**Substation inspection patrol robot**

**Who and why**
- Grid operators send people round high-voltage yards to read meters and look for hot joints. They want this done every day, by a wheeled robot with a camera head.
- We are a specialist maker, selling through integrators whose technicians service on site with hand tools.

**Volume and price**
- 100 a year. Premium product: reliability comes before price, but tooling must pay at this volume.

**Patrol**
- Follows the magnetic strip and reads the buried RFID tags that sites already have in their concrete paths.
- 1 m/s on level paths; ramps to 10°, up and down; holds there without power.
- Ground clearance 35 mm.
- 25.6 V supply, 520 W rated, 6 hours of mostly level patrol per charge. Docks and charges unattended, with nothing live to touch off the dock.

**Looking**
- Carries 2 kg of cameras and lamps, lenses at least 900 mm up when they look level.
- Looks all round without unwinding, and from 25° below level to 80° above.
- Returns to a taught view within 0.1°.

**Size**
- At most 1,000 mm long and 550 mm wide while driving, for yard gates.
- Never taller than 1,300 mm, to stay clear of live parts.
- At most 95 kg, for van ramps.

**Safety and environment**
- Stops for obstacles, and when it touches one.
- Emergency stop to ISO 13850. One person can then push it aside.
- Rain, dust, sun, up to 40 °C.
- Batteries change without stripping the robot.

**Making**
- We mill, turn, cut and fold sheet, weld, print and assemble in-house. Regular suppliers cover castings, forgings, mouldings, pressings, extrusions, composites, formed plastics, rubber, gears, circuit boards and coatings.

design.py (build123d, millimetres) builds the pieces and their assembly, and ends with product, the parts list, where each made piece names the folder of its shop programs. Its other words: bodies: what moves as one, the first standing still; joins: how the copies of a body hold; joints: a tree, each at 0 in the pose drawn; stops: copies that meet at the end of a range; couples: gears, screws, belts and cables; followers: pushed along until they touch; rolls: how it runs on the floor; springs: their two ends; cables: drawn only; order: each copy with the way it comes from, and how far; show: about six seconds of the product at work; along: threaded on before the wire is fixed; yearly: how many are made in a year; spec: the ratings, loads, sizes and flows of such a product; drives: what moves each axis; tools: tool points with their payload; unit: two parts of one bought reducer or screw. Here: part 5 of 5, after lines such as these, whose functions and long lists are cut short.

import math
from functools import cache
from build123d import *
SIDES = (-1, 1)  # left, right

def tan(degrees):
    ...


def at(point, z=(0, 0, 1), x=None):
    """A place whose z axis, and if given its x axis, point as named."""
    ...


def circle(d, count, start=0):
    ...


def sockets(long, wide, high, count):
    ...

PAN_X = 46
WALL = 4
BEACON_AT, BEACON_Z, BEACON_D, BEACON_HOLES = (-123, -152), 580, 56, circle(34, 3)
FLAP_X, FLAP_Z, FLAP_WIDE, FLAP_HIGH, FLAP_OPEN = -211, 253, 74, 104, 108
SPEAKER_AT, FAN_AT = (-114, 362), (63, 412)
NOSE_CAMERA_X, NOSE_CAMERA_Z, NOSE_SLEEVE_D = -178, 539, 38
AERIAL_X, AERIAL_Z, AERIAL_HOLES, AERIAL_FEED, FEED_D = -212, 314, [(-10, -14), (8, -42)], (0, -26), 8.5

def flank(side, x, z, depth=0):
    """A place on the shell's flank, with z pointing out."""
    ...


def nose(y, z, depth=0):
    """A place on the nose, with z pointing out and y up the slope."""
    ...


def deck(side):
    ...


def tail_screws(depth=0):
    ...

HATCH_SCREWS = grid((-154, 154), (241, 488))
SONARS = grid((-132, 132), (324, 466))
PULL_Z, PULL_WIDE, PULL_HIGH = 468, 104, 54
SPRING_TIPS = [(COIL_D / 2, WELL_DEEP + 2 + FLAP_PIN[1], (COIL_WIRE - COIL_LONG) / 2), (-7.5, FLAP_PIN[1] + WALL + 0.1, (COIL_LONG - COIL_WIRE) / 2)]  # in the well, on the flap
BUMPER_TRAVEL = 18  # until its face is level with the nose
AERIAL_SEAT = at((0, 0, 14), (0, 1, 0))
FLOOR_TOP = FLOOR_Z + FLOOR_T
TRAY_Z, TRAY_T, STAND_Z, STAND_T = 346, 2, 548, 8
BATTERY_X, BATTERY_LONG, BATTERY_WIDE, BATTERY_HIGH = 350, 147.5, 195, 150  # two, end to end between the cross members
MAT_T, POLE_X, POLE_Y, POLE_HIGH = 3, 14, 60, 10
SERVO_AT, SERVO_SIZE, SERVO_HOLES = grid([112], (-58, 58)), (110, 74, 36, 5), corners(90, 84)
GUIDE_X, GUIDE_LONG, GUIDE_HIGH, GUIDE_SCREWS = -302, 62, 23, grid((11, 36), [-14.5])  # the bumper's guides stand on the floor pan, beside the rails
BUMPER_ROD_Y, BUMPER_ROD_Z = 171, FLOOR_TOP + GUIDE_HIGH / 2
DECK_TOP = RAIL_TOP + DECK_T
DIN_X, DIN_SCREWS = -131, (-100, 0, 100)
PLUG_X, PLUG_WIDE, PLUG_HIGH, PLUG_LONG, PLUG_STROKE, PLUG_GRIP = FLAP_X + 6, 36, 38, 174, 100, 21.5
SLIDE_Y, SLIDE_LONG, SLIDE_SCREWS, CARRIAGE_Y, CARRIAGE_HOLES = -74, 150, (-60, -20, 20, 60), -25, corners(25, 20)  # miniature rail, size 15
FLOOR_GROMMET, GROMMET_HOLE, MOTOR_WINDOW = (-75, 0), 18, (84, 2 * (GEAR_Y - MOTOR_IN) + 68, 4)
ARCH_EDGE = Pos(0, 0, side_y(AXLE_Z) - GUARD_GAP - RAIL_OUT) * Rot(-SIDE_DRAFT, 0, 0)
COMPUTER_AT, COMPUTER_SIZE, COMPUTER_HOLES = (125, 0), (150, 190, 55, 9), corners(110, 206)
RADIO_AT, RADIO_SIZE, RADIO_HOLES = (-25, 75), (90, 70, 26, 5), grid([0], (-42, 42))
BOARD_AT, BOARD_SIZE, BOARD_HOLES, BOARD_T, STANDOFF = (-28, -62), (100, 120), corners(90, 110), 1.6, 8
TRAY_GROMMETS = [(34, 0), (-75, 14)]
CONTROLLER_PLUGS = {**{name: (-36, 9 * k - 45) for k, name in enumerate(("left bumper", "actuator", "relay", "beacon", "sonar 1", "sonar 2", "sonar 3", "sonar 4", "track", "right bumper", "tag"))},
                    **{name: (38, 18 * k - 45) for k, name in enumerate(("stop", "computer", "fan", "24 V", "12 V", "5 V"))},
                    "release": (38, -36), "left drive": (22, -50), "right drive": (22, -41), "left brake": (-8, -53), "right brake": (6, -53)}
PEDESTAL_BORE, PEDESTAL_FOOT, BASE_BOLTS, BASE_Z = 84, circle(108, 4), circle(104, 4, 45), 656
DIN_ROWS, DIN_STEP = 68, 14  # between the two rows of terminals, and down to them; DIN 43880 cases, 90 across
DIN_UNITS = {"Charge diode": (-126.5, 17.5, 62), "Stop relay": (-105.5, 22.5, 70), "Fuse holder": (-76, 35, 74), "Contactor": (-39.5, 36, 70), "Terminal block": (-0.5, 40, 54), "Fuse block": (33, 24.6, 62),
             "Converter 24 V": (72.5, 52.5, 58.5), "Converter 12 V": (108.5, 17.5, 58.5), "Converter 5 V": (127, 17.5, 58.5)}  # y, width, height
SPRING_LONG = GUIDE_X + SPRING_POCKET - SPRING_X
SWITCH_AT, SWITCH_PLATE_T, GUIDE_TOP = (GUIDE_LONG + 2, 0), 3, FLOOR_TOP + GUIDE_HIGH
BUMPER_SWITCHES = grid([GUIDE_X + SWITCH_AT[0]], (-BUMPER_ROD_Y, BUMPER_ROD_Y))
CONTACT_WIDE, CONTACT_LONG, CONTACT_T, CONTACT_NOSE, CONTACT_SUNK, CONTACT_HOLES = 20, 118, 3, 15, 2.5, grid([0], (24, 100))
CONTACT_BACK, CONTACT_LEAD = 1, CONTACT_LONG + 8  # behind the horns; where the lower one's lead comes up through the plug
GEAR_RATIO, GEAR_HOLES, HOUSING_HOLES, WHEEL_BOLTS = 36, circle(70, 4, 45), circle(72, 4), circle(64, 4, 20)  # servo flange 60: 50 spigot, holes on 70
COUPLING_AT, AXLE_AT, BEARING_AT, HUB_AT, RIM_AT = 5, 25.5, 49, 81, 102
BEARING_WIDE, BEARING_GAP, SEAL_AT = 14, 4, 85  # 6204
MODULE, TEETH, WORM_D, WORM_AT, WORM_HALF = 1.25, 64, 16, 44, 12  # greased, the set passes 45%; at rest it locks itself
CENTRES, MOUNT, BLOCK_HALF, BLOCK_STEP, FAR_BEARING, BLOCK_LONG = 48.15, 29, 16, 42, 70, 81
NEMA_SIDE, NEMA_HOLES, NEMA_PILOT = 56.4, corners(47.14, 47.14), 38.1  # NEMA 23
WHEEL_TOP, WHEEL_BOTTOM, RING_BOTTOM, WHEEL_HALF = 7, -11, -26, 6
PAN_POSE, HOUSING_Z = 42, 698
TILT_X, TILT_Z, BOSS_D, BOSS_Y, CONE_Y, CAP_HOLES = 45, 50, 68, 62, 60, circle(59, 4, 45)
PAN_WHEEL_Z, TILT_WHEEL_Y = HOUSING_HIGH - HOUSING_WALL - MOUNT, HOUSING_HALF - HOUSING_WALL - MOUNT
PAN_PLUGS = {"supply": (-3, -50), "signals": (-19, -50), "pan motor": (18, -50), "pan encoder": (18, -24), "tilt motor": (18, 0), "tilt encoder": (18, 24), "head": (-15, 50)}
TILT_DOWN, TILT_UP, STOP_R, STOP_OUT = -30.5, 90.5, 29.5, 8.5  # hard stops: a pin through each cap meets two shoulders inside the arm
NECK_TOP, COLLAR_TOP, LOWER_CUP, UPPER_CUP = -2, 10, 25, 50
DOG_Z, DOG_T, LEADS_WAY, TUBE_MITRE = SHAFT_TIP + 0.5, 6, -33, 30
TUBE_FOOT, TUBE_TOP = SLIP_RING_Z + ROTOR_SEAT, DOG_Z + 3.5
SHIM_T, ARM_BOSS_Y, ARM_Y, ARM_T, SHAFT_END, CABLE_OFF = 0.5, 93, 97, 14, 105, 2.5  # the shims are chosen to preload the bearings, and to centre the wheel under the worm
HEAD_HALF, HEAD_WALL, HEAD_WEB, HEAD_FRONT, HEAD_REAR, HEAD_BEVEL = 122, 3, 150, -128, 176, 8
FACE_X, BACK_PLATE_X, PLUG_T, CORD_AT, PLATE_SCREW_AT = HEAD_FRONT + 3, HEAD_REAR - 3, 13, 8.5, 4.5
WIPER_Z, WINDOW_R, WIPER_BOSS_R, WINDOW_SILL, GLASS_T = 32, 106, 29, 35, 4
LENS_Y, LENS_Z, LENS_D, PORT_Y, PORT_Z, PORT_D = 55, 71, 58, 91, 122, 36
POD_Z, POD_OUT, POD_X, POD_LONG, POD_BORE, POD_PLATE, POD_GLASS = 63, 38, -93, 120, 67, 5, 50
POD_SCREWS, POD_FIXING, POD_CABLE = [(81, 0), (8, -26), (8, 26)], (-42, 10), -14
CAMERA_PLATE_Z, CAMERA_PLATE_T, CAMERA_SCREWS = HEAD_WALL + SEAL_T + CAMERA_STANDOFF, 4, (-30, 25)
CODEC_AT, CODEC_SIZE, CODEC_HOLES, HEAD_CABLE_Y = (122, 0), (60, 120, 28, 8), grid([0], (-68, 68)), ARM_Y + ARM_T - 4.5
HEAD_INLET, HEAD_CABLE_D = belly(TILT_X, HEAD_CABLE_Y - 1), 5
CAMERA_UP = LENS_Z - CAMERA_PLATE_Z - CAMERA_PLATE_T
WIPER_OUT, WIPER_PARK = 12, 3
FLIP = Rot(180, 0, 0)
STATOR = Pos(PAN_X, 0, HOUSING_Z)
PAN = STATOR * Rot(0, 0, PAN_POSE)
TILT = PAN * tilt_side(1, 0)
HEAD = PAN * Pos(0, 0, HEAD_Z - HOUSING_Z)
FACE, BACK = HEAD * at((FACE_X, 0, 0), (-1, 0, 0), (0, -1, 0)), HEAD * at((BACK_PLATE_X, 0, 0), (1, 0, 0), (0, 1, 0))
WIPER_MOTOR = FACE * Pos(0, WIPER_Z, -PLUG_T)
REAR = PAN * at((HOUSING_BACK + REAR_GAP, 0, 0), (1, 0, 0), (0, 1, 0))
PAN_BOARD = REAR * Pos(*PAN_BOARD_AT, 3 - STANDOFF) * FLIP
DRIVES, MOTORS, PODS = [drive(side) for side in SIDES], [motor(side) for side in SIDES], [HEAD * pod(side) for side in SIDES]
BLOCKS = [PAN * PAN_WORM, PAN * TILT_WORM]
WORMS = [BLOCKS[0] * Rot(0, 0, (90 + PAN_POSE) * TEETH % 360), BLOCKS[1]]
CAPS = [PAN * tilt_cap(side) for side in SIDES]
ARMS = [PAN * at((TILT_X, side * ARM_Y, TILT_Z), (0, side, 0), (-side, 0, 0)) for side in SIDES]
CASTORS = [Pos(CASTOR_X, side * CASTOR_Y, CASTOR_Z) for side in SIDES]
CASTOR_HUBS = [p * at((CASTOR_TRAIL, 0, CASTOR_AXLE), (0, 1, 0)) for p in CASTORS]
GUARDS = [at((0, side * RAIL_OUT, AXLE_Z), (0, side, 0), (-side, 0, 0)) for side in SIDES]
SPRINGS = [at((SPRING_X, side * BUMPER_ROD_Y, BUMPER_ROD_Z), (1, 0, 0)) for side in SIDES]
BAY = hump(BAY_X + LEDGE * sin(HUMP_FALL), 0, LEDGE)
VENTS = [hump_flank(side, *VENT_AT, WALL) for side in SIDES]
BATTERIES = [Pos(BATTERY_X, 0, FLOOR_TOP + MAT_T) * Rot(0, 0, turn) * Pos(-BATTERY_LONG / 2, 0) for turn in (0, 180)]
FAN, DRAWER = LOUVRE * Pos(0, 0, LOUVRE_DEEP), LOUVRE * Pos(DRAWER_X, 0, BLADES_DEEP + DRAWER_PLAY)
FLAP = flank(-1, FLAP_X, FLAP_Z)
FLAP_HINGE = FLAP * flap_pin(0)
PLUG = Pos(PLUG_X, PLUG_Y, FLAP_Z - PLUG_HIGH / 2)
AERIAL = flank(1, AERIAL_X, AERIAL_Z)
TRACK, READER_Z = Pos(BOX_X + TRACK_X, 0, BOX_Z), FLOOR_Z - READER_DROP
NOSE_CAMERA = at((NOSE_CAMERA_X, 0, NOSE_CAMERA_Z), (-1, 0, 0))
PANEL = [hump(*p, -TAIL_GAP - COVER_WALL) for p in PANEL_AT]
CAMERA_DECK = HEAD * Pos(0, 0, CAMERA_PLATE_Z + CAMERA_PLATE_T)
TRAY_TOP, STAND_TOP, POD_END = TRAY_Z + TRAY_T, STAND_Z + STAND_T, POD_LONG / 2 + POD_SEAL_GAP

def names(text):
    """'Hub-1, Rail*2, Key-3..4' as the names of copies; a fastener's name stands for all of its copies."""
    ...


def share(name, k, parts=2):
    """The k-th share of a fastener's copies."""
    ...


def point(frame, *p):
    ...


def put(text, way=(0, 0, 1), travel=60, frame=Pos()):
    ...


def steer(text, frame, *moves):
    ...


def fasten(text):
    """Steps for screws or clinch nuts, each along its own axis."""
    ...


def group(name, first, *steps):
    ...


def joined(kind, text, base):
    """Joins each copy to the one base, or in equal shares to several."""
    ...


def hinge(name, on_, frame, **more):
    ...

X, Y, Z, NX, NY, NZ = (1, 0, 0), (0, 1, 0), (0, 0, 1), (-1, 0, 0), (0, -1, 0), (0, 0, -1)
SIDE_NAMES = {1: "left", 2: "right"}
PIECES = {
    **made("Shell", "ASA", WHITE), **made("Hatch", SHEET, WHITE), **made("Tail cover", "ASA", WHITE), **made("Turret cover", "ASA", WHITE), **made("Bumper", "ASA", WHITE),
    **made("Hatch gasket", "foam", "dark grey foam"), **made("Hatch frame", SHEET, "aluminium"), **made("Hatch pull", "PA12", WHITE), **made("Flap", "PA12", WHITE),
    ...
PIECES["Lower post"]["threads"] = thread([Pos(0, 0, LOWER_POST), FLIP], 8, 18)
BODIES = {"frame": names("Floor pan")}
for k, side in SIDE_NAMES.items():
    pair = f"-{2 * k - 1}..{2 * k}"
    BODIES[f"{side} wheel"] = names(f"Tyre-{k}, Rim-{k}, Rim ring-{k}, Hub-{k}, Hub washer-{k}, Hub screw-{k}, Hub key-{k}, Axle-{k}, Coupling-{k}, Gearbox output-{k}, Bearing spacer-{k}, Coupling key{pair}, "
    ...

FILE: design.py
BODIES.update({name: names(text) for name, text in {
    "bumper": "Bumper, Bumper bar, Bumper nut, Bumper rod*2, Bumper pin*2, Seat washer*2, Bumper screw, Cover washer-13..14",  # the bar's swing on its pins is no joint of its own
    "plug": "Charging plug, Slide carriage, Actuator rod, Charging contact*2, Contact screw, Plug screw",
    "flap": "Flap",
    "pan": "Pan housing, Pan cartridge, Cartridge screw, Pan lip seal, Taper bearing outer ring*4, Front gasket, Front cover, Front cover screw, Rear gasket, Rear cover, Rear cover screw, Sealing washer*5, Pan board, "
           "Pan board screw, Blind standoff*4, Worm block*2, Block screw, Block dowel*4, Bonded seal*4, Pan stepper stator, Tilt stepper stator, Stepper screw, Worm spacer*2, Near bearing outer ring*2, Far bearing outer ring*2, "
           "Encoder reader*2, Encoder screw, Tilt shim*2, Tilt cap*2, Cap seal*2, Cap screw, Tilt seal*2, Stop pin*2, Slip ring rotor, Drive tube, Drive dog, Tube screw",
    "pan rotor": "Worm-1, Pan stepper rotor, Worm screw-1, Near bearing inner ring-1, Far bearing inner ring-1",
    "tilt rotor": "Worm-2, Tilt stepper rotor, Worm screw-2, Near bearing inner ring-2, Far bearing inner ring-2",
    "tilt": "Tilt shaft, Tilt worm wheel, Tilt encoder ring, Encoder hub screw, Tilt key, Shaft bung, Cable bung, Taper bearing inner ring-3..4, Arm key*2, Arm*2, Arm clamp screw, Arm screw, Hub cover*2, Hub cover screw, Arm cover*2, Arm cover screw, Bridge, Head screw, "
            "Head casing, Head grommet, Faceplate, Back plate, Plate screw, Cord seal*2, Brow, Window, Camera pane, Thermal pane, Port lamp*2, Camera plate, Camera plate screw, Camera standoff*4, Bonded seal-5..8, Zoom camera, "
            "Thermal imager, Camera screw, Video server, Codec screw, Wiper motor case, Wiper motor screw, Wiper seal, Pod*2, Pod pad*2, Pod gasket*4, Pod screw, Pod plug screw, Pod bezel*2, Pod cap*2, Bezel screw, Pod lamp*2, Pod pane*2",
    "wiper": "Wiper arm, Wiper motor shaft, Wiper arm screw, Wiper leaf, Leaf screw, Blade carrier, Wiper blade"}.items()})

JOINS = [
    *joined("weld", "Frame rail*2, Cross member*3", "Floor pan"),  # MIG, stitched
    *[join for k in SIDE_NAMES for join in joined("weld", "Cross member*3, Front deck", f"Frame rail-{k}")],
    *joined("weld", "Short sleeve*8", "Frame rail*2"), *joined("weld", "Long sleeve*8", "Frame rail*2"),  # ground flush
    *joined("weld", "Wheel arch*2", "Wheel guard*2"), *joined("clamp", "Arch seal*2", "Wheel arch*2"),
    *joined("press", "Skirt nut, Strap nut, Floor nut, Box nut, Guide nut", "Floor pan"),
    *joined("press", "Tray flange nut, Tray nut, Board standoff*4", "Tray"), *joined("press", "Hanger nut", "Hanger*2"),
    *joined("press", "Hatch standoff*4", "Hatch frame"), *joined("press", "Bumper nut", "Bumper bar"), *joined("press", "Blind standoff*4", "Rear cover"),  # all these are clinched; the heads that sink into the sheet are not drawn
    *joined("press", "Axle bearing inner ring*4", "Axle*2"), *joined("press", "Axle bearing outer ring*4", "Axle housing*2"), *joined("press", "Lip seal*2", "Axle housing*2"),
    *joined("press", "Tail insert*4", "Shell"),  # they are melted in
    *joined("press", "Bumper pin*2", "Bumper rod*2"), *joined("press", "Tube bush", "Pan shaft"), *joined("snap", "Filter drawer", "Fan louvre"),
    *joined("press", "Gearbox input*2", "Servo rotor*2"),  # the gearbox's own clamp hub grips the motor's shaft
    *joined("press", "Tyre*2", "Rim*2"), *joined("press", "Block dowel*4, Stop pin*2", "Pan housing"), *joined("press", "Shaft bung, Cable bung", "Tilt shaft"),
    *joined("press", "Base dowel, Mast seal", "Pedestal"), *joined("clamp", "Arm*2", "Tilt shaft"),
    *joined("press", "Floor grommet", "Floor pan"), *joined("press", "Tray grommet*2", "Tray"), *joined("press", "Head grommet", "Head casing"),  # their lips spring over the sheet
    *joined("press", "Taper bearing outer ring*2, Pan lip seal", "Pan cartridge"), *joined("press", "Tilt seal*2", "Tilt cap*2"),
    *joined("press", "Taper bearing inner ring*4", "Pan shaft, Tilt shaft"), *joined("press", "Near bearing inner ring*2", "Worm*2"), *joined("press", "Far bearing inner ring*2", "Worm*2"),
    *joined("press", "Near bearing outer ring*2", "Worm block*2"), *joined("press", "Far bearing outer ring*2", "Worm block*2"),  # light fits, held by shoulder and spacer
    *joined("snap", ", ".join(DIN_UNITS), "DIN rail"), *joined("press", "Castor cap*4", "Castor fork*2"), *joined("glue", "Battery mat, Floor seal*2", "Floor pan"), *joined("glue", "Battery pad*2", "Cross member-2..3"),
    *joined("glue", "Hatch spacer, Flap well, Red ring, Nose sleeve, Speaker, Tail upstand, Left vent louvre, Right vent louvre", "Shell"), *joined("glue", "Hatch spacer, Hatch gasket", "Hatch frame"),
    *joined("glue", "Tail rib", "Tail cover"), *joined("glue", "Strap cushion*2", "Battery strap"), *joined("glue", "Rear gasket", "Pan housing"), *joined("glue", "Hatch pull, Sonar*4", "Hatch"), *joined("glue", "Turret cover", "Red ring"),
    *joined("glue", "Nose camera", "Nose sleeve"), *joined("glue", "Flap pin", "Flap well"), *joined("glue", "Tail seal", "Tail upstand"), *joined("glue", "Window, Camera pane, Thermal pane, Port lamp*2", "Faceplate"), *joined("glue", "Brow", "Head casing"),
    *joined("glue", "Pod pane*2", "Pod bezel*2"), *joined("glue", "Pod lamp*2", "Pod*2"),
    *joined("glue", "Hub screw", "Axle*2"), *joined("glue", "Wheel bolt", "Hub*2"), *joined("glue", "Coupling screw", "Coupling*2"), *joined("glue", "Worm screw", "Worm*2"),
    *joined("glue", "Wiper arm screw", "Wiper arm"), *joined("glue", "Pod plug screw", "Pod*2"), *joined("glue", "Encoder hub screw", "Tilt encoder ring"),  # medium thread locker, on these seven
    # Every other machine screw has a nylon locking patch, or thread sealant where it passes into the pan housing or the head; these are not listed one by one
]


def drive_order(k):
    frame, top, side, a, b = DRIVES[k - 1], MOTORS[k - 1], SIDE_NAMES[k], 2 * k - 1, 2 * k
    bearing = lambda n: put(f"Axle bearing inner ring-{n}, Axle bearing outer ring-{n}", Z, 60, frame)
    return [
        group(f"{side} axle", f"Axle-{k}", bearing(a), put(f"Bearing spacer-{k}", Z, 45, frame), bearing(b), put(f"Hub key-{k}, Coupling key-{b}", X, 10, frame)),
        group(f"{side} gearmotor", f"Gearbox case-{k}, Gearbox output-{k}, Gearbox input-{k}", put(f"Servo stator-{k}, Servo rotor-{k}, Servo brake-{k}, Servo encoder-{k}", Z, 40, top),
              *fasten(share("Motor screw", k)), put(f"Coupling key-{a}", X, 10, frame), put(f"Coupling-{k}", Z, 30, frame), *fasten(f"Coupling screw-{a}")),
        group(f"{side} drive", f"Drive bracket-{k}", put(f"@{side} gearmotor", NZ, 60, frame),
              *fasten(share("Gearbox screw", k)), put(f"Axle housing-{k}", Z, 50, frame), *fasten(share("Axle housing screw", k)),
              put(f"@{side} axle", Z, 80, frame), put(f"Circlip-{k}", Z, 30, frame), put(f"Lip seal-{k}", Z, 30, frame), put(f"Hub-{k}", Z, 30, frame), put(f"Hub washer-{k}", Z, 20, frame), *fasten(f"Hub screw-{k}"),
              put(f"Coupling screw-{b}", NX, 25, frame)),
        put(f"@{side} drive", NZ, 200), group(f"{side} liner", f"Wheel guard-{k}", put(f"Wheel arch-{k}", Z, 20, frame)), put(f"@{side} liner", Z, 90, frame), *fasten(share("Bracket screw", k)),
        put(f"Arch seal-{k}", Z, 20, GUARDS[k - 1] * ARCH_EDGE),
        group(f"{side} wheel", f"Rim-{k}", put(f"Tyre-{k}", NZ, 80, frame), put(f"Rim ring-{k}", NZ, 20, frame), *fasten(share("Rim screw", k)))]


def worm_order(k, name):
    frame, turn = BLOCKS[k - 1], WORMS[k - 1]
    return [
        group(f"{name.lower()} worm", f"Worm-{k}", put(f"Near bearing inner ring-{k}, Near bearing outer ring-{k}", NZ, 20, frame), put(f"Far bearing inner ring-{k}, Far bearing outer ring-{k}", Z, 20, frame),
              put(f"Worm spacer-{k}", NZ, 20, frame), put(f"{name} stepper stator, {name} stepper rotor", NZ, 30, frame), *fasten(f"Worm screw-{k}")),
        group(f"{name.lower()} drive", f"Worm block-{k}", put(f"@{name.lower()} worm", NZ, 90, frame), *fasten(share("Stepper screw", k)), put(f"Encoder reader-{k}", NY, 20, frame), *fasten(share("Encoder screw", k)))]


def guide_order(k):
    return [group(f"{SIDE_NAMES[k]} guide", f"Bumper guide-{k}", put(f"Bumper rod-{k}", X, 100), put(f"Bumper spring-{k}", NX, 50), put(f"Seat washer-{k}", NX, 20)),
            put(f"@{SIDE_NAMES[k]} guide", X, 20), put(f"Bumper pin-{k}", Z, 20)]


def pod_order(k):
    frame = PODS[k - 1]
    return [group(f"{SIDE_NAMES[k]} pod", f"Pod-{k}", put(f"Pod lamp-{k}", Z, 50, frame), put(f"Pod gasket-{2 * k}", Z, 20, frame), put(f"Pod bezel-{k}", Z, 20, frame), put(f"Pod pane-{k}", Z, 20, frame),
                  *fasten(share("Bezel screw", 2 * k, 4))),
            put(f"Pod pad-{k}", X, 20, frame), put(f"@{SIDE_NAMES[k]} pod", X, 30, frame), *[steer(f"Pod screw-{n}", frame, (20, 0, 0), (0, 0, -100)) for n in (2 * k - 1, 2 * k)], *fasten(share("Pod plug screw", k)),
            put(f"Pod gasket-{2 * k - 1}", NZ, 20, frame), put(f"Pod cap-{k}", NZ, 20, frame), *fasten(share("Bezel screw", 2 * k - 1, 4))]


def tilt_order(k):
    frame = CAPS[k - 1]
    return [put(f"Taper bearing outer ring-{k + 2}, Taper bearing inner ring-{k + 2}", Z, 60, frame), put(f"Tilt shim-{k}", Z, 40, frame),
            group(f"{SIDE_NAMES[k]} cap", f"Tilt cap-{k}", put(f"Tilt seal-{k}", Z, 20, frame), put(f"Cap seal-{k}", NZ, 20, frame)),
            put(f"@{SIDE_NAMES[k]} cap", Z, 40, frame), *fasten(share("Cap screw", k)), put(f"Stop pin-{k}", Z, 20, frame)]


HEAD_ORDER = group(
    "head", "Head casing", steer("Head grommet", HEAD, (0, -4, 20), (200, 0, 0)), *pod_order(1), *pod_order(2),
    group("cameras", "Camera plate", put("Camera standoff*4", NZ, 20), *fasten("Camera plate screw"), put("Zoom camera, Thermal imager, Video server"), *fasten("Camera screw, Codec screw")),
    steer("Bonded seal-5..8", HEAD, (0, 0, 5), (200, 0, 0)), put("@cameras", X, 340, HEAD), put("Bridge", NZ, 20), *fasten("Head screw"),
    group("face", "Faceplate", put("Window, Port lamp*2", Z, 40, FACE), put("Camera pane, Thermal pane", Z, 20, FACE), put("Wiper seal", NZ, 20, FACE), put("Wiper motor case, Wiper motor shaft", NZ, 40, FACE),
          *fasten("Wiper motor screw"), group("wiper", "Wiper arm", put("Wiper leaf", Z, 20, FACE), put("Blade carrier, Wiper blade", NZ, 20, FACE), *fasten("Leaf screw")),
          put("@wiper", Z, 20, FACE), *fasten("Wiper arm screw"),
          {"put": ["Cord seal-1"], "in_place": "wound"}),  # both cord rings are stretched into their grooves
    put("@face", Z, 110, FACE), group("back", "Back plate", {"put": ["Cord seal-2"], "in_place": "wound"}), put("@back", Z, 50, BACK), *fasten("Plate screw"), put("Brow", Z, 40, FACE))

PAN_TILT_ORDER = group(
    "pan-tilt unit", "Pan housing",
    put("Tilt worm wheel", X, 100, PAN), put("Tilt encoder ring", X, 100, PAN), group("tilt shaft", "Tilt shaft", put("Tilt key", X, 10, TILT)), put("@tilt shaft", NZ, 220, TILT), *tilt_order(1), *tilt_order(2), *fasten("Encoder hub screw"),
    *worm_order(2, "Tilt"), steer("@tilt drive", PAN, (0, 0, 10.5), (-170, 0, 0)), put("Block dowel-3..4, Bonded seal-3..4", Y, 20, PAN), *fasten(share("Block screw", 2)),
    *worm_order(1, "Pan"), put("@pan drive", X, 150, PAN), put("Block dowel*2, Bonded seal*2", Z, 20), *fasten(share("Block screw", 1)),
    group("cartridge", "Pan cartridge", put("Taper bearing outer ring-1", NZ, 40), put("Taper bearing outer ring-2", Z, 30)),
    group("pan spindle", "Pan shaft", put("Tube bush", Z, 10), put("Taper bearing inner ring-1", Z, 170), put("Cone spacer", Z, 160), put("@cartridge", Z, 190), put("Taper bearing inner ring-2", Z, 130), put("Pan lip seal", NZ, 60),
          put("Pan sleeve", Z, 120), put("Pan key", X, 10)),
    steer("Encoder ring-1", PAN, (0, -20, 0), (-100, 0, 0)), steer("Worm wheel-1", PAN, (0, -20, 0), (-120, 0, 0)), put("@pan spindle", NZ, 190), *fasten("Cartridge screw"), steer("Lock nut-2", PAN, (0, 0, 9.5), (-100, 0, 0)),
    put("Base key", X, 10), put("Pan base", NZ, 50), put("Lock nut-1", NZ, 30), put("Drive dog", NX, 80, PAN),
    group("slip ring", "Slip ring, Slip ring rotor", put("Drive tube", Z, 20), *fasten("Tube screw-1")), put("@slip ring", NZ, 230), *fasten("Slip ring screw, Tube screw-2"),
    group("rear cover", "Rear cover", put("Blind standoff*4", Z, 12, REAR), put("Pan board", NZ, 20, REAR), *fasten("Pan board screw")), put("Rear gasket", Z, 20, REAR), put("@rear cover", Z, 50, REAR),
    put("Sealing washer*5", Z, 10, REAR), *fasten("Rear cover screw"),
    put("Front gasket", NX, 60, PAN), put("Front cover", NX, 80, PAN), *fasten("Front cover screw"),
    put("Shaft bung", NY, 20, PAN), put("Cable bung", Y, 30, PAN), put("Arm key*2", NZ, 10), *[put(f"Arm-{k}", Z, 30, ARMS[k - 1]) for k in SIDE_NAMES], HEAD_ORDER, put("@head", Z, 40), *fasten("Arm screw, Arm clamp screw"),
    *[put(f"{name}-{k}", Z, 30, ARMS[k - 1]) for k in SIDE_NAMES for name in ("Hub cover", "Arm cover")], *fasten("Hub cover screw, Arm cover screw"))

ORDER = [
    {"put": names("Floor pan")}, *fasten("Skirt nut, Strap nut, Floor nut, Box nut, Guide nut"),
    *[step for k, side in SIDE_NAMES.items() for step in (group(f"{side} rail", f"Frame rail-{k}", put(f"Short sleeve-{4 * k - 3}..{4 * k}", Y, 30), put(f"Long sleeve-{4 * k - 3}..{4 * k}")), put(f"@{side} rail"))],
    put("Cross member*3"), put("Front deck"), put("Floor grommet"),
    put("Castor beam", NZ), put("Washer*4"), *fasten("Beam screw"),
    *[put(f"Castor plate-{k}, Castor fork-{k}, Castor wheel-{k}, Castor cap-{2 * k - 1}..{2 * k}", NZ) for k in SIDE_NAMES], *fasten("Castor bolt"),
    *drive_order(1), *drive_order(2), *[steer(f"Floor seal-{k}", Pos(), (0, 0, 3), (-32 * side, 0, 0)) for k, side in zip(SIDE_NAMES, SIDES)],
    put("Lower post*4"), put("Washer-5..8", NZ, 20), *fasten("Post screw"),
    put("Reader spacer*4", NZ, 20), put("Tag reader", NZ), *fasten("Tag reader screw"), put("Sensor shield*2", NZ), *fasten("Shield screw"),
    group("sensor box", "Sensor cradle", put("Track sensor", NZ, 20), *fasten("Track sensor screw")), put("@sensor box", NZ, 120), *fasten("Cradle screw"),
    group("bumper slide", "Bumper bar", *fasten("Bumper nut"), *guide_order(1), *guide_order(2)), put("@bumper slide"),
    put("Switch plate*2"), *fasten("Guide screw"), put("Bumper switch*2", Z, 20), put("Switch nut*2", Z, 40),
    put("Slide rail"), *fasten("Slide screw"), put("Slide carriage", Y, 50),
    group("plug", "Charging plug", put("Charging contact-1", Z, 20), put("Charging contact-2", NZ, 20), *fasten("Contact screw"), put("Actuator case, Actuator rod", Y, 20)), put("@plug"), *fasten("Plug screw, Actuator screw"),
    put("DIN rail"), *fasten("DIN rail screw"), *map(put, DIN_UNITS),
    put("Servo drive*2"), *fasten("Servo drive screw"), put("Battery mat"), put("Battery pad-1", X, 10), put("Battery pad-2", NX, 10),
    group("tray", "Tray", *fasten("Tray flange nut, Tray nut"), put("Board standoff*4", NZ, 12), put("Tray grommet*2", Z, 20), put("Computer, Radio, Controller board"), *fasten("Tray unit screw, Controller screw")),
    put("@tray"), put("Upper post*4"),
    group("left hanger", "Hanger-1", *fasten(share("Hanger nut", 1))), group("right hanger", "Hanger-2", *fasten(share("Hanger nut", 2)), *[put(name, Z, 10, FAN) for name in ("Fan louvre", "Fan", "Fan guard")], *fasten("Fan screw"), put("Fan nut*4", Z, 12, FAN)),
    group("stand", "Stand plate", put("Pedestal"), *fasten("Pedestal screw, Base stud"), put("Base dowel", Z, 20), put("Mast seal"), put("@left hanger", NZ), put("@right hanger", NZ), *fasten("Hanger screw")),
    put("@stand", Z, 220), *fasten("Stand screw"),
    group("hatch frame", "Hatch frame", *[put(f"Hatch standoff-{k + 1}", NZ, 10, nose(*p)) for k, p in enumerate(HATCH_SCREWS)], put("Hatch spacer", NX, 20)),
    group("flap", "Flap", put("Flap spring", NZ, 20, FLAP)), group("flap well", "Flap well", put("@flap", Z, 30, FLAP), put("Flap pin", Y, 120, FLAP)),

    group("shell", "Shell", steer("@hatch frame", Pos(), (60, 0, 0), (0, 0, -400)), put("@flap well", NZ, 30, FLAP), *[put(f"Tail insert-{k + 1}", Z, 10, p) for k, p in enumerate(tail_screws())],
          put("Tail upstand", Z, 20, BAY), put("Left vent louvre", NZ, 30, VENTS[0]), put("Right vent louvre", NZ, 30, VENTS[1]),
          put("Red ring"), *fasten("Ring screw"), put("Turret cover"), put("Nose sleeve", NX), put("Nose camera", NX), put("Beacon base, Beacon"), put("Beacon screw", NZ, 430), put("Speaker", Y, 30),
          put("Whip aerial*2", Z, 20, deck(1)), put("Whip nut*2", NZ, 20, deck(1)), put("Aerial block", Z, 20, AERIAL), *fasten("Aerial screw"), put("Side aerial", Y, 12, AERIAL)),
    put("@shell", Z, 540), put("Cover washer*6", NY, 20), put("Cover washer-7..12", Y, 20), *fasten("Shell screw"),
    put("@left wheel", NY, 90), put("@right wheel", Y, 90), *fasten("Wheel bolt"),
    put("Bumper", NX, 90), put("Cover washer-13..14", NX, 20), *fasten("Bumper screw"),
    PAN_TILT_ORDER, put("@pan-tilt unit", Z, 70), *[steer(f"{name}-{first + k}", Pos(), (0, 0, 12), (x, y, 0)) for name, first in (("Washer", 9), ("Base nut", 1)) for k, (x, y) in enumerate(circle(200, 4, 45))],
    group("filter", "Filter drawer", put("Filter mat", NZ, 10, DRAWER)), steer("@filter", DRAWER, (140, 0, 0), (0, 14, 0), (66, 0, 0), (0, -3, 110), (200, 0, 0)),
    put("Hatch gasket", NX), group("hatch", "Hatch", put("Hatch pull", NZ, 30, nose(0, PULL_Z)), put("Sonar*4", Z, 30, nose(0, PULL_Z))), put("@hatch", Z, 60, nose(0, PULL_Z)),
    *[put(f"Bonded seal-{k + 9}", Z, 10, nose(*p)) for k, p in enumerate(HATCH_SCREWS)], *fasten("Hatch screw"),
    steer("Battery-1", Pos(), (0, 0, 2), (BATTERY_LONG - 10, 0, 0), (0, 0, 350)), put("Battery-2", Z, 350),
    group("strap", "Battery strap", put("Strap cushion*2", NZ, 10)), steer("@strap", Pos(), (0, 0, 16), (16, 0, 0), (0, 0, 350)), *fasten("Strap screw"), put("Battery fuse", Z, 20), put("Tail seal", Z, 20, BAY),
    group("tail cover", "Tail cover", put("Tail rib", NZ, 20, BAY), put("Stop button, Main switch, Release button, Release socket", Z, 60, PANEL[0]), put("Panel nut*4", NZ, 50, PANEL[0])), put("@tail cover", Z, 150), *fasten("Tail screw"),
]


def cable(d, colour, *runs):
    """A lead along straight runs with round bends. Each run is a body, its frame and points in that frame."""
    stops = [(body, (frame * Pos(*p)).position) for body, frame, *points in runs for p in points]
    ways = [(b - a).normalized() for (_, a), (_, b) in zip(stops, stops[1:])]
    through = [(*stops[0], ways[0])]
    for (body, p), (_, before), (_, after), a, b in zip(stops[1:], stops, stops[2:], ways, ways[1:]):
        room = [(p - q).length * (0.97 if q in (stops[0][1], stops[-1][1]) else 0.49) for q in (before, after)]
        cut = min(max(3.3 * d * tan(a.get_angle(b) / 2), d), *room)
        through += [(body, p - a * cut, a), (body, p + b * cut, b)]
    return {"d": d, "finish": colour + " rubber", "through": [[body, [round(v, 2) for v in p], [round(v, 4) for v in way]] for body, p, way in [*through, (*stops[-1], ways[-1])]]}


def lead(d, colour, *points):
    return cable(d, colour, ("frame", Pos(), *points))


def rise(end, z):
    """Out of a terminal that looks up, to a height."""
    return end, (*end[:2], z)


def drop(end, z):
    return rise(end, z)[::-1]


def into(frame, z, run=25, x=0, y=0):
    """Into the back of a fitting, along its axis."""
    return point(frame, x, y, z - run), point(frame, x, y, z)


def terminal(unit, row, side):
    y, wide, high = DIN_UNITS[unit]
    return DIN_X + row * DIN_ROWS / 2, y + side * wide / 3, DECK_TOP + high - DIN_STEP


def socket(centre, z, size, k):
    return point(Pos(*centre, z), *sockets(*size)[k])


computer = lambda k: socket(COMPUTER_AT, TRAY_TOP, COMPUTER_SIZE, k)
radio = lambda k: socket(RADIO_AT, TRAY_TOP, RADIO_SIZE, k)
server = lambda k: socket(CODEC_AT, CAMERA_PLATE_Z + CAMERA_PLATE_T, CODEC_SIZE, k)
servo = lambda side, k: socket(SERVO_AT[side > 0], FLOOR_TOP, SERVO_SIZE, k if side > 0 else 4 - k)
controller = lambda name: point(Pos(*BOARD_AT, TRAY_Z + STANDOFF), *CONTROLLER_PLUGS[name], BOARD_T)
pan_board = lambda name, run=24: [point(PAN.inverse() * PAN_BOARD, *PAN_PLUGS[name], BOARD_T + z) for z in (run, 0)]
forward = lambda name, z=385: (*rise(controller(name), z), (-172, controller(name)[1], z))
through_tray = lambda k, x, y, z: [(TRAY_GROMMETS[k][0] + x, TRAY_GROMMETS[k][1] + y, high) for high in (TRAY_Z - 14, z)]
pole = lambda k, y, x=0, z=0: point(BATTERIES[k], POLE_X + x, y, BATTERY_HIGH + POLE_HIGH + z)
jumper = lambda d, colour, start, end, z: lead(d, colour, *rise(start, z), *drop(end, z))
ROOF_LANE, MINUS = 132, pole(0, POLE_Y, -11, -5)
LOOP_X, LOOP_Y, LOOP_LOW, LOOP_TOP = 0, -50, 12, 84  # the head's cable goes over the tilt shaft and round to its port in a slack loop, which opens as the head tilts up

# The red leads and their black returns have one core, of 6 mm2 where they are 6 thick and 4 mm2 where they are 5; the others carry plus and minus together.
# 25.6 V, 40 A: two batteries in series, each with its own short-circuit cut-off > 40 A fuse on the plus pole > main switch > distribution block, whose minus is bonded to the frame through the rail.
# Charging, 10 A: contacts > diode and 15 A fuse > battery side of the main switch. So the bare contacts are dead off the dock, and the switch isolates the robot on it.
# Drive rail, 25.6 V: block > contactor > 16 A fuse and 2 x 2.5 mm2 for each servo drive (12 A, 30 A peak), which feeds its motor and reads its encoder.
# Head rail, 25.6 V: block > undelayed contacts of the stop relay > 5 A fuse > slip ring > pan board: both stepper drivers (2 A and 2.8 A in the windings, less from the rail),
#   the tilt brake (0.25 A, on its motor's lead), and the wiper's bridge, whose motor and position sensor are wired through the video server's terminals.
# Stop button, 24 V: it cuts the plug actuator's bridge and the head rail at once, and sets both drives to quick stop. Pan, tilt and wiper are then dead, the tilt brake closes and the worms hold.
#   After 1 s the stop relay drops the contactor: the wheels are dead, and their brakes close.
# The castors lift at 15 N m a wheel with the head ahead and level, and at 11 with it aft and up. The drives stop on a ramp of 1.5 m/s2 (8 N m), and nose first their braking current is limited to 10 N m.
#   Backing, which loads the castors, they brake with their full torque; slopes over 7 degrees are taken nose uphill, and so backward on the way down.
#   They keep that ramp on the motors' own energy when the power fails, and let the spring brakes close at rest, or at the latest 1 s after a stop or an overspeed; these hold 14.4 N m each, a slope of 15 degrees.
#   The computer allows more than a crawl, 0.15 m/s, only forward, with the head ahead and level, on level track, and with nothing within 1.5 m in the sonars' cones, which reach the ground 0.6 m ahead. Nose downhill it keeps the head ahead and level.
# Bumper: both switches lie in series with the drives' forward limit inputs, closed while it is out. Pressed, it stops the robot, which can still look round and back away.
# Brakes, 24 V, 0.25 A each: a lead from the controller board, where diodes join the drive's brake output and the release line.
#   The button is fed from the 24 V converter, ahead of the stop button and the contactor: while it is held, a stopped robot can be pushed.
#   With the supply off, a 24 V pack feeds the same line through the release socket; a diode in the button's feed keeps it out of the rest. The release lead has a core for its minus.
# 25.6 V: block > 3.15 A fuse > computer; block > 6.3 A fuse > three converters.
# 24 V, 2.5 A, converter: stop relay and coil; controller board (logic, fan, beacon, plug actuator or brake release: 20 W); slip ring > pan board (logic, both ring encoders) > video server (35 W).
# 12 V, 1.25 A, converter: radio; controller board (track sensor, tag reader). 5 V, 3 A, converter: controller board (four sonars).
# 12 V, 3 A, video server: zoom camera, thermal imager, two pod lamps, two port lamps (27 W).
# The computer talks to the batteries, the servo drives, the controller, the radio and the head, and takes the nose camera and the speaker.
# The slip ring's three leads, and those of the shell's fittings, part at plugs that are reached through the hatch.
# On each board, only leads with the same pin-out share a plug's series and pin count.
# Each lead ends in a plug or a screw terminal and is tied down; plugs and ties are left undrawn
CABLES = [
    lead(6, "red", pole(1, -POLE_Y, 10.5, 9), (384, 60, 345), (366, 10, 350), (372, -39, 352), *into(PANEL[1], -44, 28, 6)[1:]),
    jumper(6, "red", pole(0, -POLE_Y), pole(1, POLE_Y), 346),
    jumper(3, "grey", pole(0, 9), pole(1, -9), 364),
    lead(3, "grey", *rise(pole(0, -9), 420), (230, 20, 438), *drop(computer(6), 438)),
    lead(6, "red", *into(PANEL[1], -44, 36, -6)[::-1], (345, -80, 350), (310, -80, 339), (195, -80, 336), (170, -80, 326), (-40, -80, 326), *drop(terminal("Terminal block", 1, -1), 326)),
    lead(6, "red", *into(PANEL[1], -44, 22, 6, 7)[::-1], (345, -88, 364), (310, -88, 339), (195, -88, 336), (170, -88, 326), (-40, -88, 326), *drop(terminal("Charge diode", 1, 0), 326)),
    lead(6, "black", MINUS, (180, *MINUS[1:]), (130, 80, MINUS[2]), (-45, 80, MINUS[2]), *drop(terminal("Terminal block", 1, 1), MINUS[2])),
    cable(4, "red", ("plug", PLUG, *rise((0, CONTACT_LONG - 6, PLUG_HIGH + 0.5), 100)), ("frame", Pos(), (-195, -120, 365), *drop(terminal("Charge diode", -1, 0), 345))),
    cable(4, "black", ("plug", PLUG, *rise((0, CONTACT_LEAD, CONTACT_SUNK), 100)), ("frame", Pos(), (-190, -95, 360), *drop(terminal("Terminal block", -1, 1), 345))),
    jumper(6, "red", terminal("Terminal block", -1, -1), terminal("Contactor", -1, -1), 304),
    jumper(6, "red", terminal("Contactor", 1, -1), terminal("Fuse holder", 1, 0), 308),
    jumper(6, "black", terminal("Terminal block", -1, 0), terminal("Fuse holder", -1, 0), 316),
    jumper(5, "red", terminal("Terminal block", 1, -1), terminal("Stop relay", 1, 1), 318),
    jumper(5, "red", terminal("Stop relay", 1, 0), terminal("Fuse block", 1, -1), 336),
    jumper(6, "red", terminal("Terminal block", 1, 0), terminal("Fuse block", 1, 0), 294),
    jumper(6, "black", terminal("Terminal block", 1, 1), terminal("Fuse block", 1, 1), 286),
    lead(3, "yellow", *rise(terminal("Stop relay", -1, 1), 295), (-178, -85, 295), (-178, -52, 295), *drop(terminal("Contactor", -1, 0), 295)),
    jumper(3, "grey", terminal("Converter 24 V", 1, 0), terminal("Stop relay", 1, -1), 344),
    *[jumper(4, "grey", terminal("Fuse block", -1, 1), terminal(f"Converter {volts} V", -1, 0), z) for volts, z in ((24, 290), (12, 296), (5, 302))],
    lead(8, "orange", *rise(terminal("Fuse holder", 1, -1), 310), (-40, -88, 310), *drop(servo(-1, 4), 310)),
    lead(8, "orange", *rise(terminal("Fuse holder", 1, 1), 310), (-50, -60, 310), (-50, 88, 310), *drop(servo(1, 4), 310)),
    *[lead(7, "orange", *rise(servo(side, 0), 261), (38, servo(side, 0)[1], 261)) for side in SIDES],
    *[lead(4, "green", *rise(servo(side, 2), 326), (48, side * 34, 326), (24.5, side * 34, 326)) for side in SIDES],
    *[lead(3, "black", *rise(controller(f"{name} brake"), 391 + 3 * side), *through_tray(0, 0, side * 9, 391 + 3 * side)[::-1], (34, side * 9, 299), (23.4, side * 16.8, 299)) for name, side in zip(SIDE_NAMES.values(), SIDES)],
    *[lead(4, "grey", *rise(servo(side, 3), 240), (56, side * 4, 280), *through_tray(0, 4, side * 4, 432), *drop(computer(4 + side), 432)) for side in SIDES],
    *[lead(4, "yellow", *rise(servo(side, 1), 232), (46, side * 3, 270), *through_tray(0, -3, side * 3, 380 + 3 * side), *drop(controller(f"{name} drive"), 380 + 3 * side)) for name, side in zip(SIDE_NAMES.values(), SIDES)],
    jumper(4, "grey", terminal("Fuse block", -1, 0), computer(7), 440),
    lead(4, "grey", *rise(terminal("Converter 24 V", 1, -1), 295), *through_tray(1, -4, -4, 402), *drop(controller("24 V"), 402)),
    lead(4, "grey", *rise(terminal("Converter 12 V", 1, -1), 298), *through_tray(1, 5, 2, 396), *drop(controller("12 V"), 396)),
    lead(4, "grey", *rise(terminal("Converter 5 V", 1, -1), 302), *through_tray(1, -5, 2, 390), *drop(controller("5 V"), 390)),
    lead(4, "grey", *rise(terminal("Converter 12 V", 1, 1), 306), *through_tray(1, 0, 6, 405), *drop(radio(0), 405)),
    lead(5, "blue", *rise(radio(1), 434), *drop(computer(8), 434)),
    *[lead(3, "black", *rise(radio(k), 455), (230, side * 118, 455), (300, side * 118, 260), *into(deck(side), -13, 32)) for side, k in zip(SIDES, (2, 3))],
    lead(3, "black", *rise(radio(4), 405), (-150, 130, 405), *into(AERIAL, 14, 60, *AERIAL_FEED), point(AERIAL * AERIAL_SEAT, 0, 0, -9)),
    lead(4, "black", point(NOSE_CAMERA, 0, 0, -48), (-105, 0, NOSE_CAMERA_Z), (-105, -20, 446), *drop(computer(2), 446)),
    lead(3, "black", *into(flank(-1, *SPEAKER_AT, WALL), -28)[::-1], (-100, -125, 430), *drop(computer(0), 430)),
    lead(4, "grey", *rise(controller("computer"), 426), *drop(computer(1), 426)),
    lead(4, "yellow", *rise(controller("stop"), 440), (240, -60, 440), (330, 45, 375), *into(PANEL[0], -46, 30)),
    lead(4, "yellow", *rise(controller("release"), 446), (240, -70, 446), (310, 0, 400), *into(PANEL[2], -36, 30)),
    lead(4, "yellow", *into(PANEL[3], -30, 14)[::-1], *into(PANEL[2], -36, 20, 0, -6)),
    lead(3, "black", *rise(controller("fan"), 462), (FAN_AT[0], 110, 462), *into(FAN * FLIP, -23, 30)),
    lead(3, "black", *rise(controller("beacon"), 450), *into(Pos(*BEACON_AT, BEACON_Z), -14, 50)),
    lead(3, "yellow", *rise(controller("relay"), 378), *drop(terminal("Stop relay", -1, -1), 378)),
    lead(4, "black", *forward("actuator", 380), *drop((PLUG_X, 116, FLAP_Z + 12), 340)),
    lead(4, "black", *rise(controller("track"), 385), *through_tray(1, -3, -7, 385)[::-1], *drop((FLOOR_GROMMET[0] - 3, 0, 145), 260), (-158, 0, 145), (-158, 0, 52), point(TRACK, 16, 0, -13)),
    lead(4, "black", *rise(controller("tag"), 380), *through_tray(1, 3, -5, 380)[::-1], *drop((FLOOR_GROMMET[0] + 3, 0, READER_Z - 15), 260)),
    *[lead(3, "black", *forward(f"sonar {k + 1}", 392), *into(nose(y, z), -20, 20)) for k, (y, z) in enumerate(SONARS)],
    *[lead(3, "yellow", *forward(f"{name} bumper"), (-215, y * 0.9, 375), *drop((x, y, GUIDE_TOP + 36), 320)) for name, (x, y) in zip(SIDE_NAMES.values(), BUMPER_SWITCHES)],
    lead(4, "grey", *rise(terminal("Converter 24 V", 1, 1), 290), (-106, 50, 320), (-106, 40, 480), (PAN_X - 5, 4, 520), (PAN_X - 5, 4, BASE_Z - 50)),
    lead(4, "orange", *rise(terminal("Fuse block", -1, -1), 430), (PAN_X - 5, -4, 510), (PAN_X - 5, -4, BASE_Z - 50)),
    lead(5, "blue", *rise(computer(4), 470), (PAN_X + 5, 0, 520), (PAN_X + 5, 0, BASE_Z - 50)),
    *[cable(d, colour, ("pan", PAN * Rot(0, 0, LEADS_WAY), (-0.5, y, TUBE_FOOT), (-0.5, y, 183.5), (64, y, 181)), ("pan", PAN, *pan_board(name, 30))) for d, colour, y, name in ((4, "grey", 1.6, "supply"), (3, "blue", -2, "signals"))],
    cable(4, "black", ("pan", PAN, (61, CENTRES - NEMA_SIDE / 2, 148), *pan_board("pan motor"))),
    cable(4, "black", ("pan", PAN, (-30, TILT_WHEEL_Y - NEMA_SIDE / 2, 98), (-30, -24, 98), (24, -24, 98), *pan_board("tilt motor"))),
    cable(3, "green", ("pan", PAN, (14, 35, 136), (28, 35, 136), (28, 4, 124), *pan_board("pan encoder"))),
    cable(3, "green", ("pan", PAN, (48, TILT_WHEEL_Y + RING_BOTTOM, 80), (48, 8, 77), *pan_board("tilt encoder", 18))),
    cable(HEAD_CABLE_D, "black", ("pan", PAN, *pan_board("head", 17)[::-1], (66, -44, LOOP_TOP), (LOOP_X, LOOP_Y, LOOP_TOP), (LOOP_X, LOOP_Y, LOOP_LOW)),
          ("tilt", PAN, (TILT_X, LOOP_Y, LOOP_LOW), (TILT_X, LOOP_Y, TILT_Z - CABLE_OFF), (TILT_X, HEAD_CABLE_Y + 2.3, TILT_Z - CABLE_OFF)),
          ("tilt", HEAD * HEAD_INLET, (0, 0, 16.8), (0, 0, -18)), ("tilt", HEAD, (TILT_X, 100, ROOF_LANE), *drop(server(7), ROOF_LANE))),
    *[cable(4, "black", ("tilt", HEAD, *rise((30, side * LENS_Y, 2 * LENS_Z - CAMERA_PLATE_Z - CAMERA_PLATE_T), 124), *drop(server(k), 124))) for side, k in zip(SIDES, (2, 4))],
    *[cable(3, "black", ("tilt", HEAD, (FACE_X + 26, side * PORT_Y, PORT_Z), (60, side * PORT_Y, PORT_Z), *drop(server(k), PORT_Z))) for side, k in zip(SIDES, (1, 5))],
    *[cable(3, "black", ("tilt", HEAD, (POD_X + 40, side * (HEAD_HALF + POD_OUT), POD_Z), (POD_CABLE, side * (HEAD_HALF + POD_OUT), POD_Z), (POD_CABLE, side * 100, POD_Z), (POD_CABLE, side * 100, 112), (72, side * 98, 112), *drop(server(k), 112)))
      for side, k in zip(SIDES, (0, 6))],
    cable(3, "black", ("tilt", HEAD, *rise((-62, 0, WIPER_Z + 12.2), 110), *drop(server(3), 110))),
]

product = {
    "name": "Substation inspection patrol robot",
    "yearly": 100,
    "pieces": PIECES,
    "bodies": BODIES,
    "joins": JOINS,
    "joints": [
        *[joint for k, side in SIDE_NAMES.items() for joint in (
            hinge(f"{side} wheel", "frame", at(point(DRIVES[k - 1], 0, 0, BEARING_AT + BEARING_WIDE), NY)), hinge(f"{side} rotor", "frame", MOTORS[k - 1]),
            hinge(f"{side} castor", "frame", CASTORS[k - 1] * Pos(0, 0, -16)), hinge(f"{side} castor wheel", f"{side} castor", CASTOR_HUBS[k - 1] * FLIP))],
        {"name": "bumper", "type": "slide", "on": "frame", "moves": "bumper", "at": [GUIDE_X, 0, BUMPER_ROD_Z], "axis": X, "range": [0, BUMPER_TRAVEL]},
        {"name": "plug", "type": "slide", "on": "frame", "moves": "plug", "at": [PLUG_X, CARRIAGE_Y, DECK_TOP + 8], "axis": NY, "range": [0, PLUG_STROKE]},
        hinge("flap", "frame", FLAP_HINGE * FLIP, range=[0, FLAP_OPEN]),
        hinge("pan", "frame", STATOR * Pos(0, 0, LOWER_CUP)), hinge("pan rotor", "pan", BLOCKS[0]),
        hinge("tilt", "pan", TILT, range=[TILT_DOWN, TILT_UP]), hinge("tilt rotor", "pan", BLOCKS[1]),  # the encoder ends the tilt half a degree before its stops
        hinge("wiper", "tilt", WIPER_MOTOR * FLIP, range=[0, 180 - 2 * WIPER_PARK])],  # the pan board reverses it by its position sensor
    "stops": [{"joint": "bumper", "at": 0, "between": ["Bumper rod-1", "Bumper guide-1"]}, {"joint": "bumper", "at": BUMPER_TRAVEL, "between": ["Bumper bar-1", "Floor pan-1"]},
              *[{"joint": "tilt", "at": end, "between": ["Arm-1", "Stop pin-1"]} for end in (TILT_DOWN, TILT_UP)], {"joint": "flap", "at": 0, "between": ["Flap-1", "Flap well-1"]},
              *[{"joint": "plug", "at": end, "between": ["Actuator rod-1", "Actuator case-1"]} for end in (0, PLUG_STROKE)]],  # its own limit switches stop the actuator there
    "followers": [{"joint": "flap", "between": ["Flap-1", "Charging plug-1"], "toward": -1}],
    "springs": [{"copy": "Flap spring-1", "from": ["frame", point(FLAP_HINGE, *SPRING_TIPS[0])], "to": ["flap", point(FLAP_HINGE, *SPRING_TIPS[1])]},
                *[{"copy": f"Bumper spring-{k}", "from": ["frame", point(SPRINGS[k - 1], 0, 0, SPRING_LONG)], "to": ["bumper", point(SPRINGS[k - 1], 0, 0, 0)]} for k in SIDE_NAMES]],
    "couples": [*[{"follows": f"{side} rotor", "drive": f"{side} wheel", "ratio": GEAR_RATIO * SIDES[k - 1], "between": [f"Gearbox input-{k}", f"Gearbox output-{k}"], "unit": True} for k, side in SIDE_NAMES.items()],
                {"follows": "pan rotor", "drive": "pan", "ratio": TEETH, "between": ["Worm-1", "Worm wheel-1"]},
                {"follows": "tilt rotor", "drive": "tilt", "ratio": -TEETH, "between": ["Worm-2", "Tilt worm wheel-1"]}],
    # Wheels: 0.64 N m x 36 x 0.8, the peak limited to the gearbox's. Pan and tilt: the stepper's torque at full speed, and at rest, x 64 x 0.45.
    "drives": [*[{"joint": f"{side} wheel", "by": [f"Servo stator-{k}", f"Servo rotor-{k}"], "rated": 18, "peak": 40, "speed": 500, "brake": True} for k, side in SIDE_NAMES.items()],
               {"joint": "pan", "by": ["Pan stepper stator-1", "Pan stepper rotor-1"], "rated": 10, "peak": 15, "speed": 40},
               {"joint": "tilt", "by": ["Tilt stepper stator-1", "Tilt stepper rotor-1"], "rated": 32, "peak": 43, "speed": 30, "brake": True},
               {"joint": "wiper", "by": ["Wiper motor case-1", "Wiper motor shaft-1"], "rated": 0.5, "peak": 1, "speed": 120},
               {"joint": "plug", "by": ["Actuator case-1", "Actuator rod-1"], "rated": 100, "peak": 150, "speed": 10}],
    "tools": [{"on": "Camera plate-1", "at": point(CAMERA_DECK, 0, 0, CAMERA_UP), "payload_kg": 2}],
    "rolls": {"along": NX, "wheels": [*[[f"{side} wheel", f"Tyre-{k}"] for k, side in SIDE_NAMES.items()], *[[f"{side} castor wheel", f"Castor wheel-{k}"] for k, side in SIDE_NAMES.items()]]},
    "cables": CABLES,
    "order": ORDER,
    "show": [{"move": {"roll": 500, "pan": -PAN_POSE}, "seconds": 1.5}, {"move": {"pan": 60, "tilt": 55}, "seconds": 1.2}, {"light": True, "move": {"wiper": 170}, "seconds": 0.7},
             {"move": {"wiper": 0, "pan": -130, "tilt": -25}, "seconds": 1.4}, {"move": {"pan": 0, "tilt": 0, "plug": PLUG_STROKE}, "seconds": 1.2}],
    "spec": {"grams": 80000, "volts": 25.6, "watts": 520, "run_hours": 6},
}
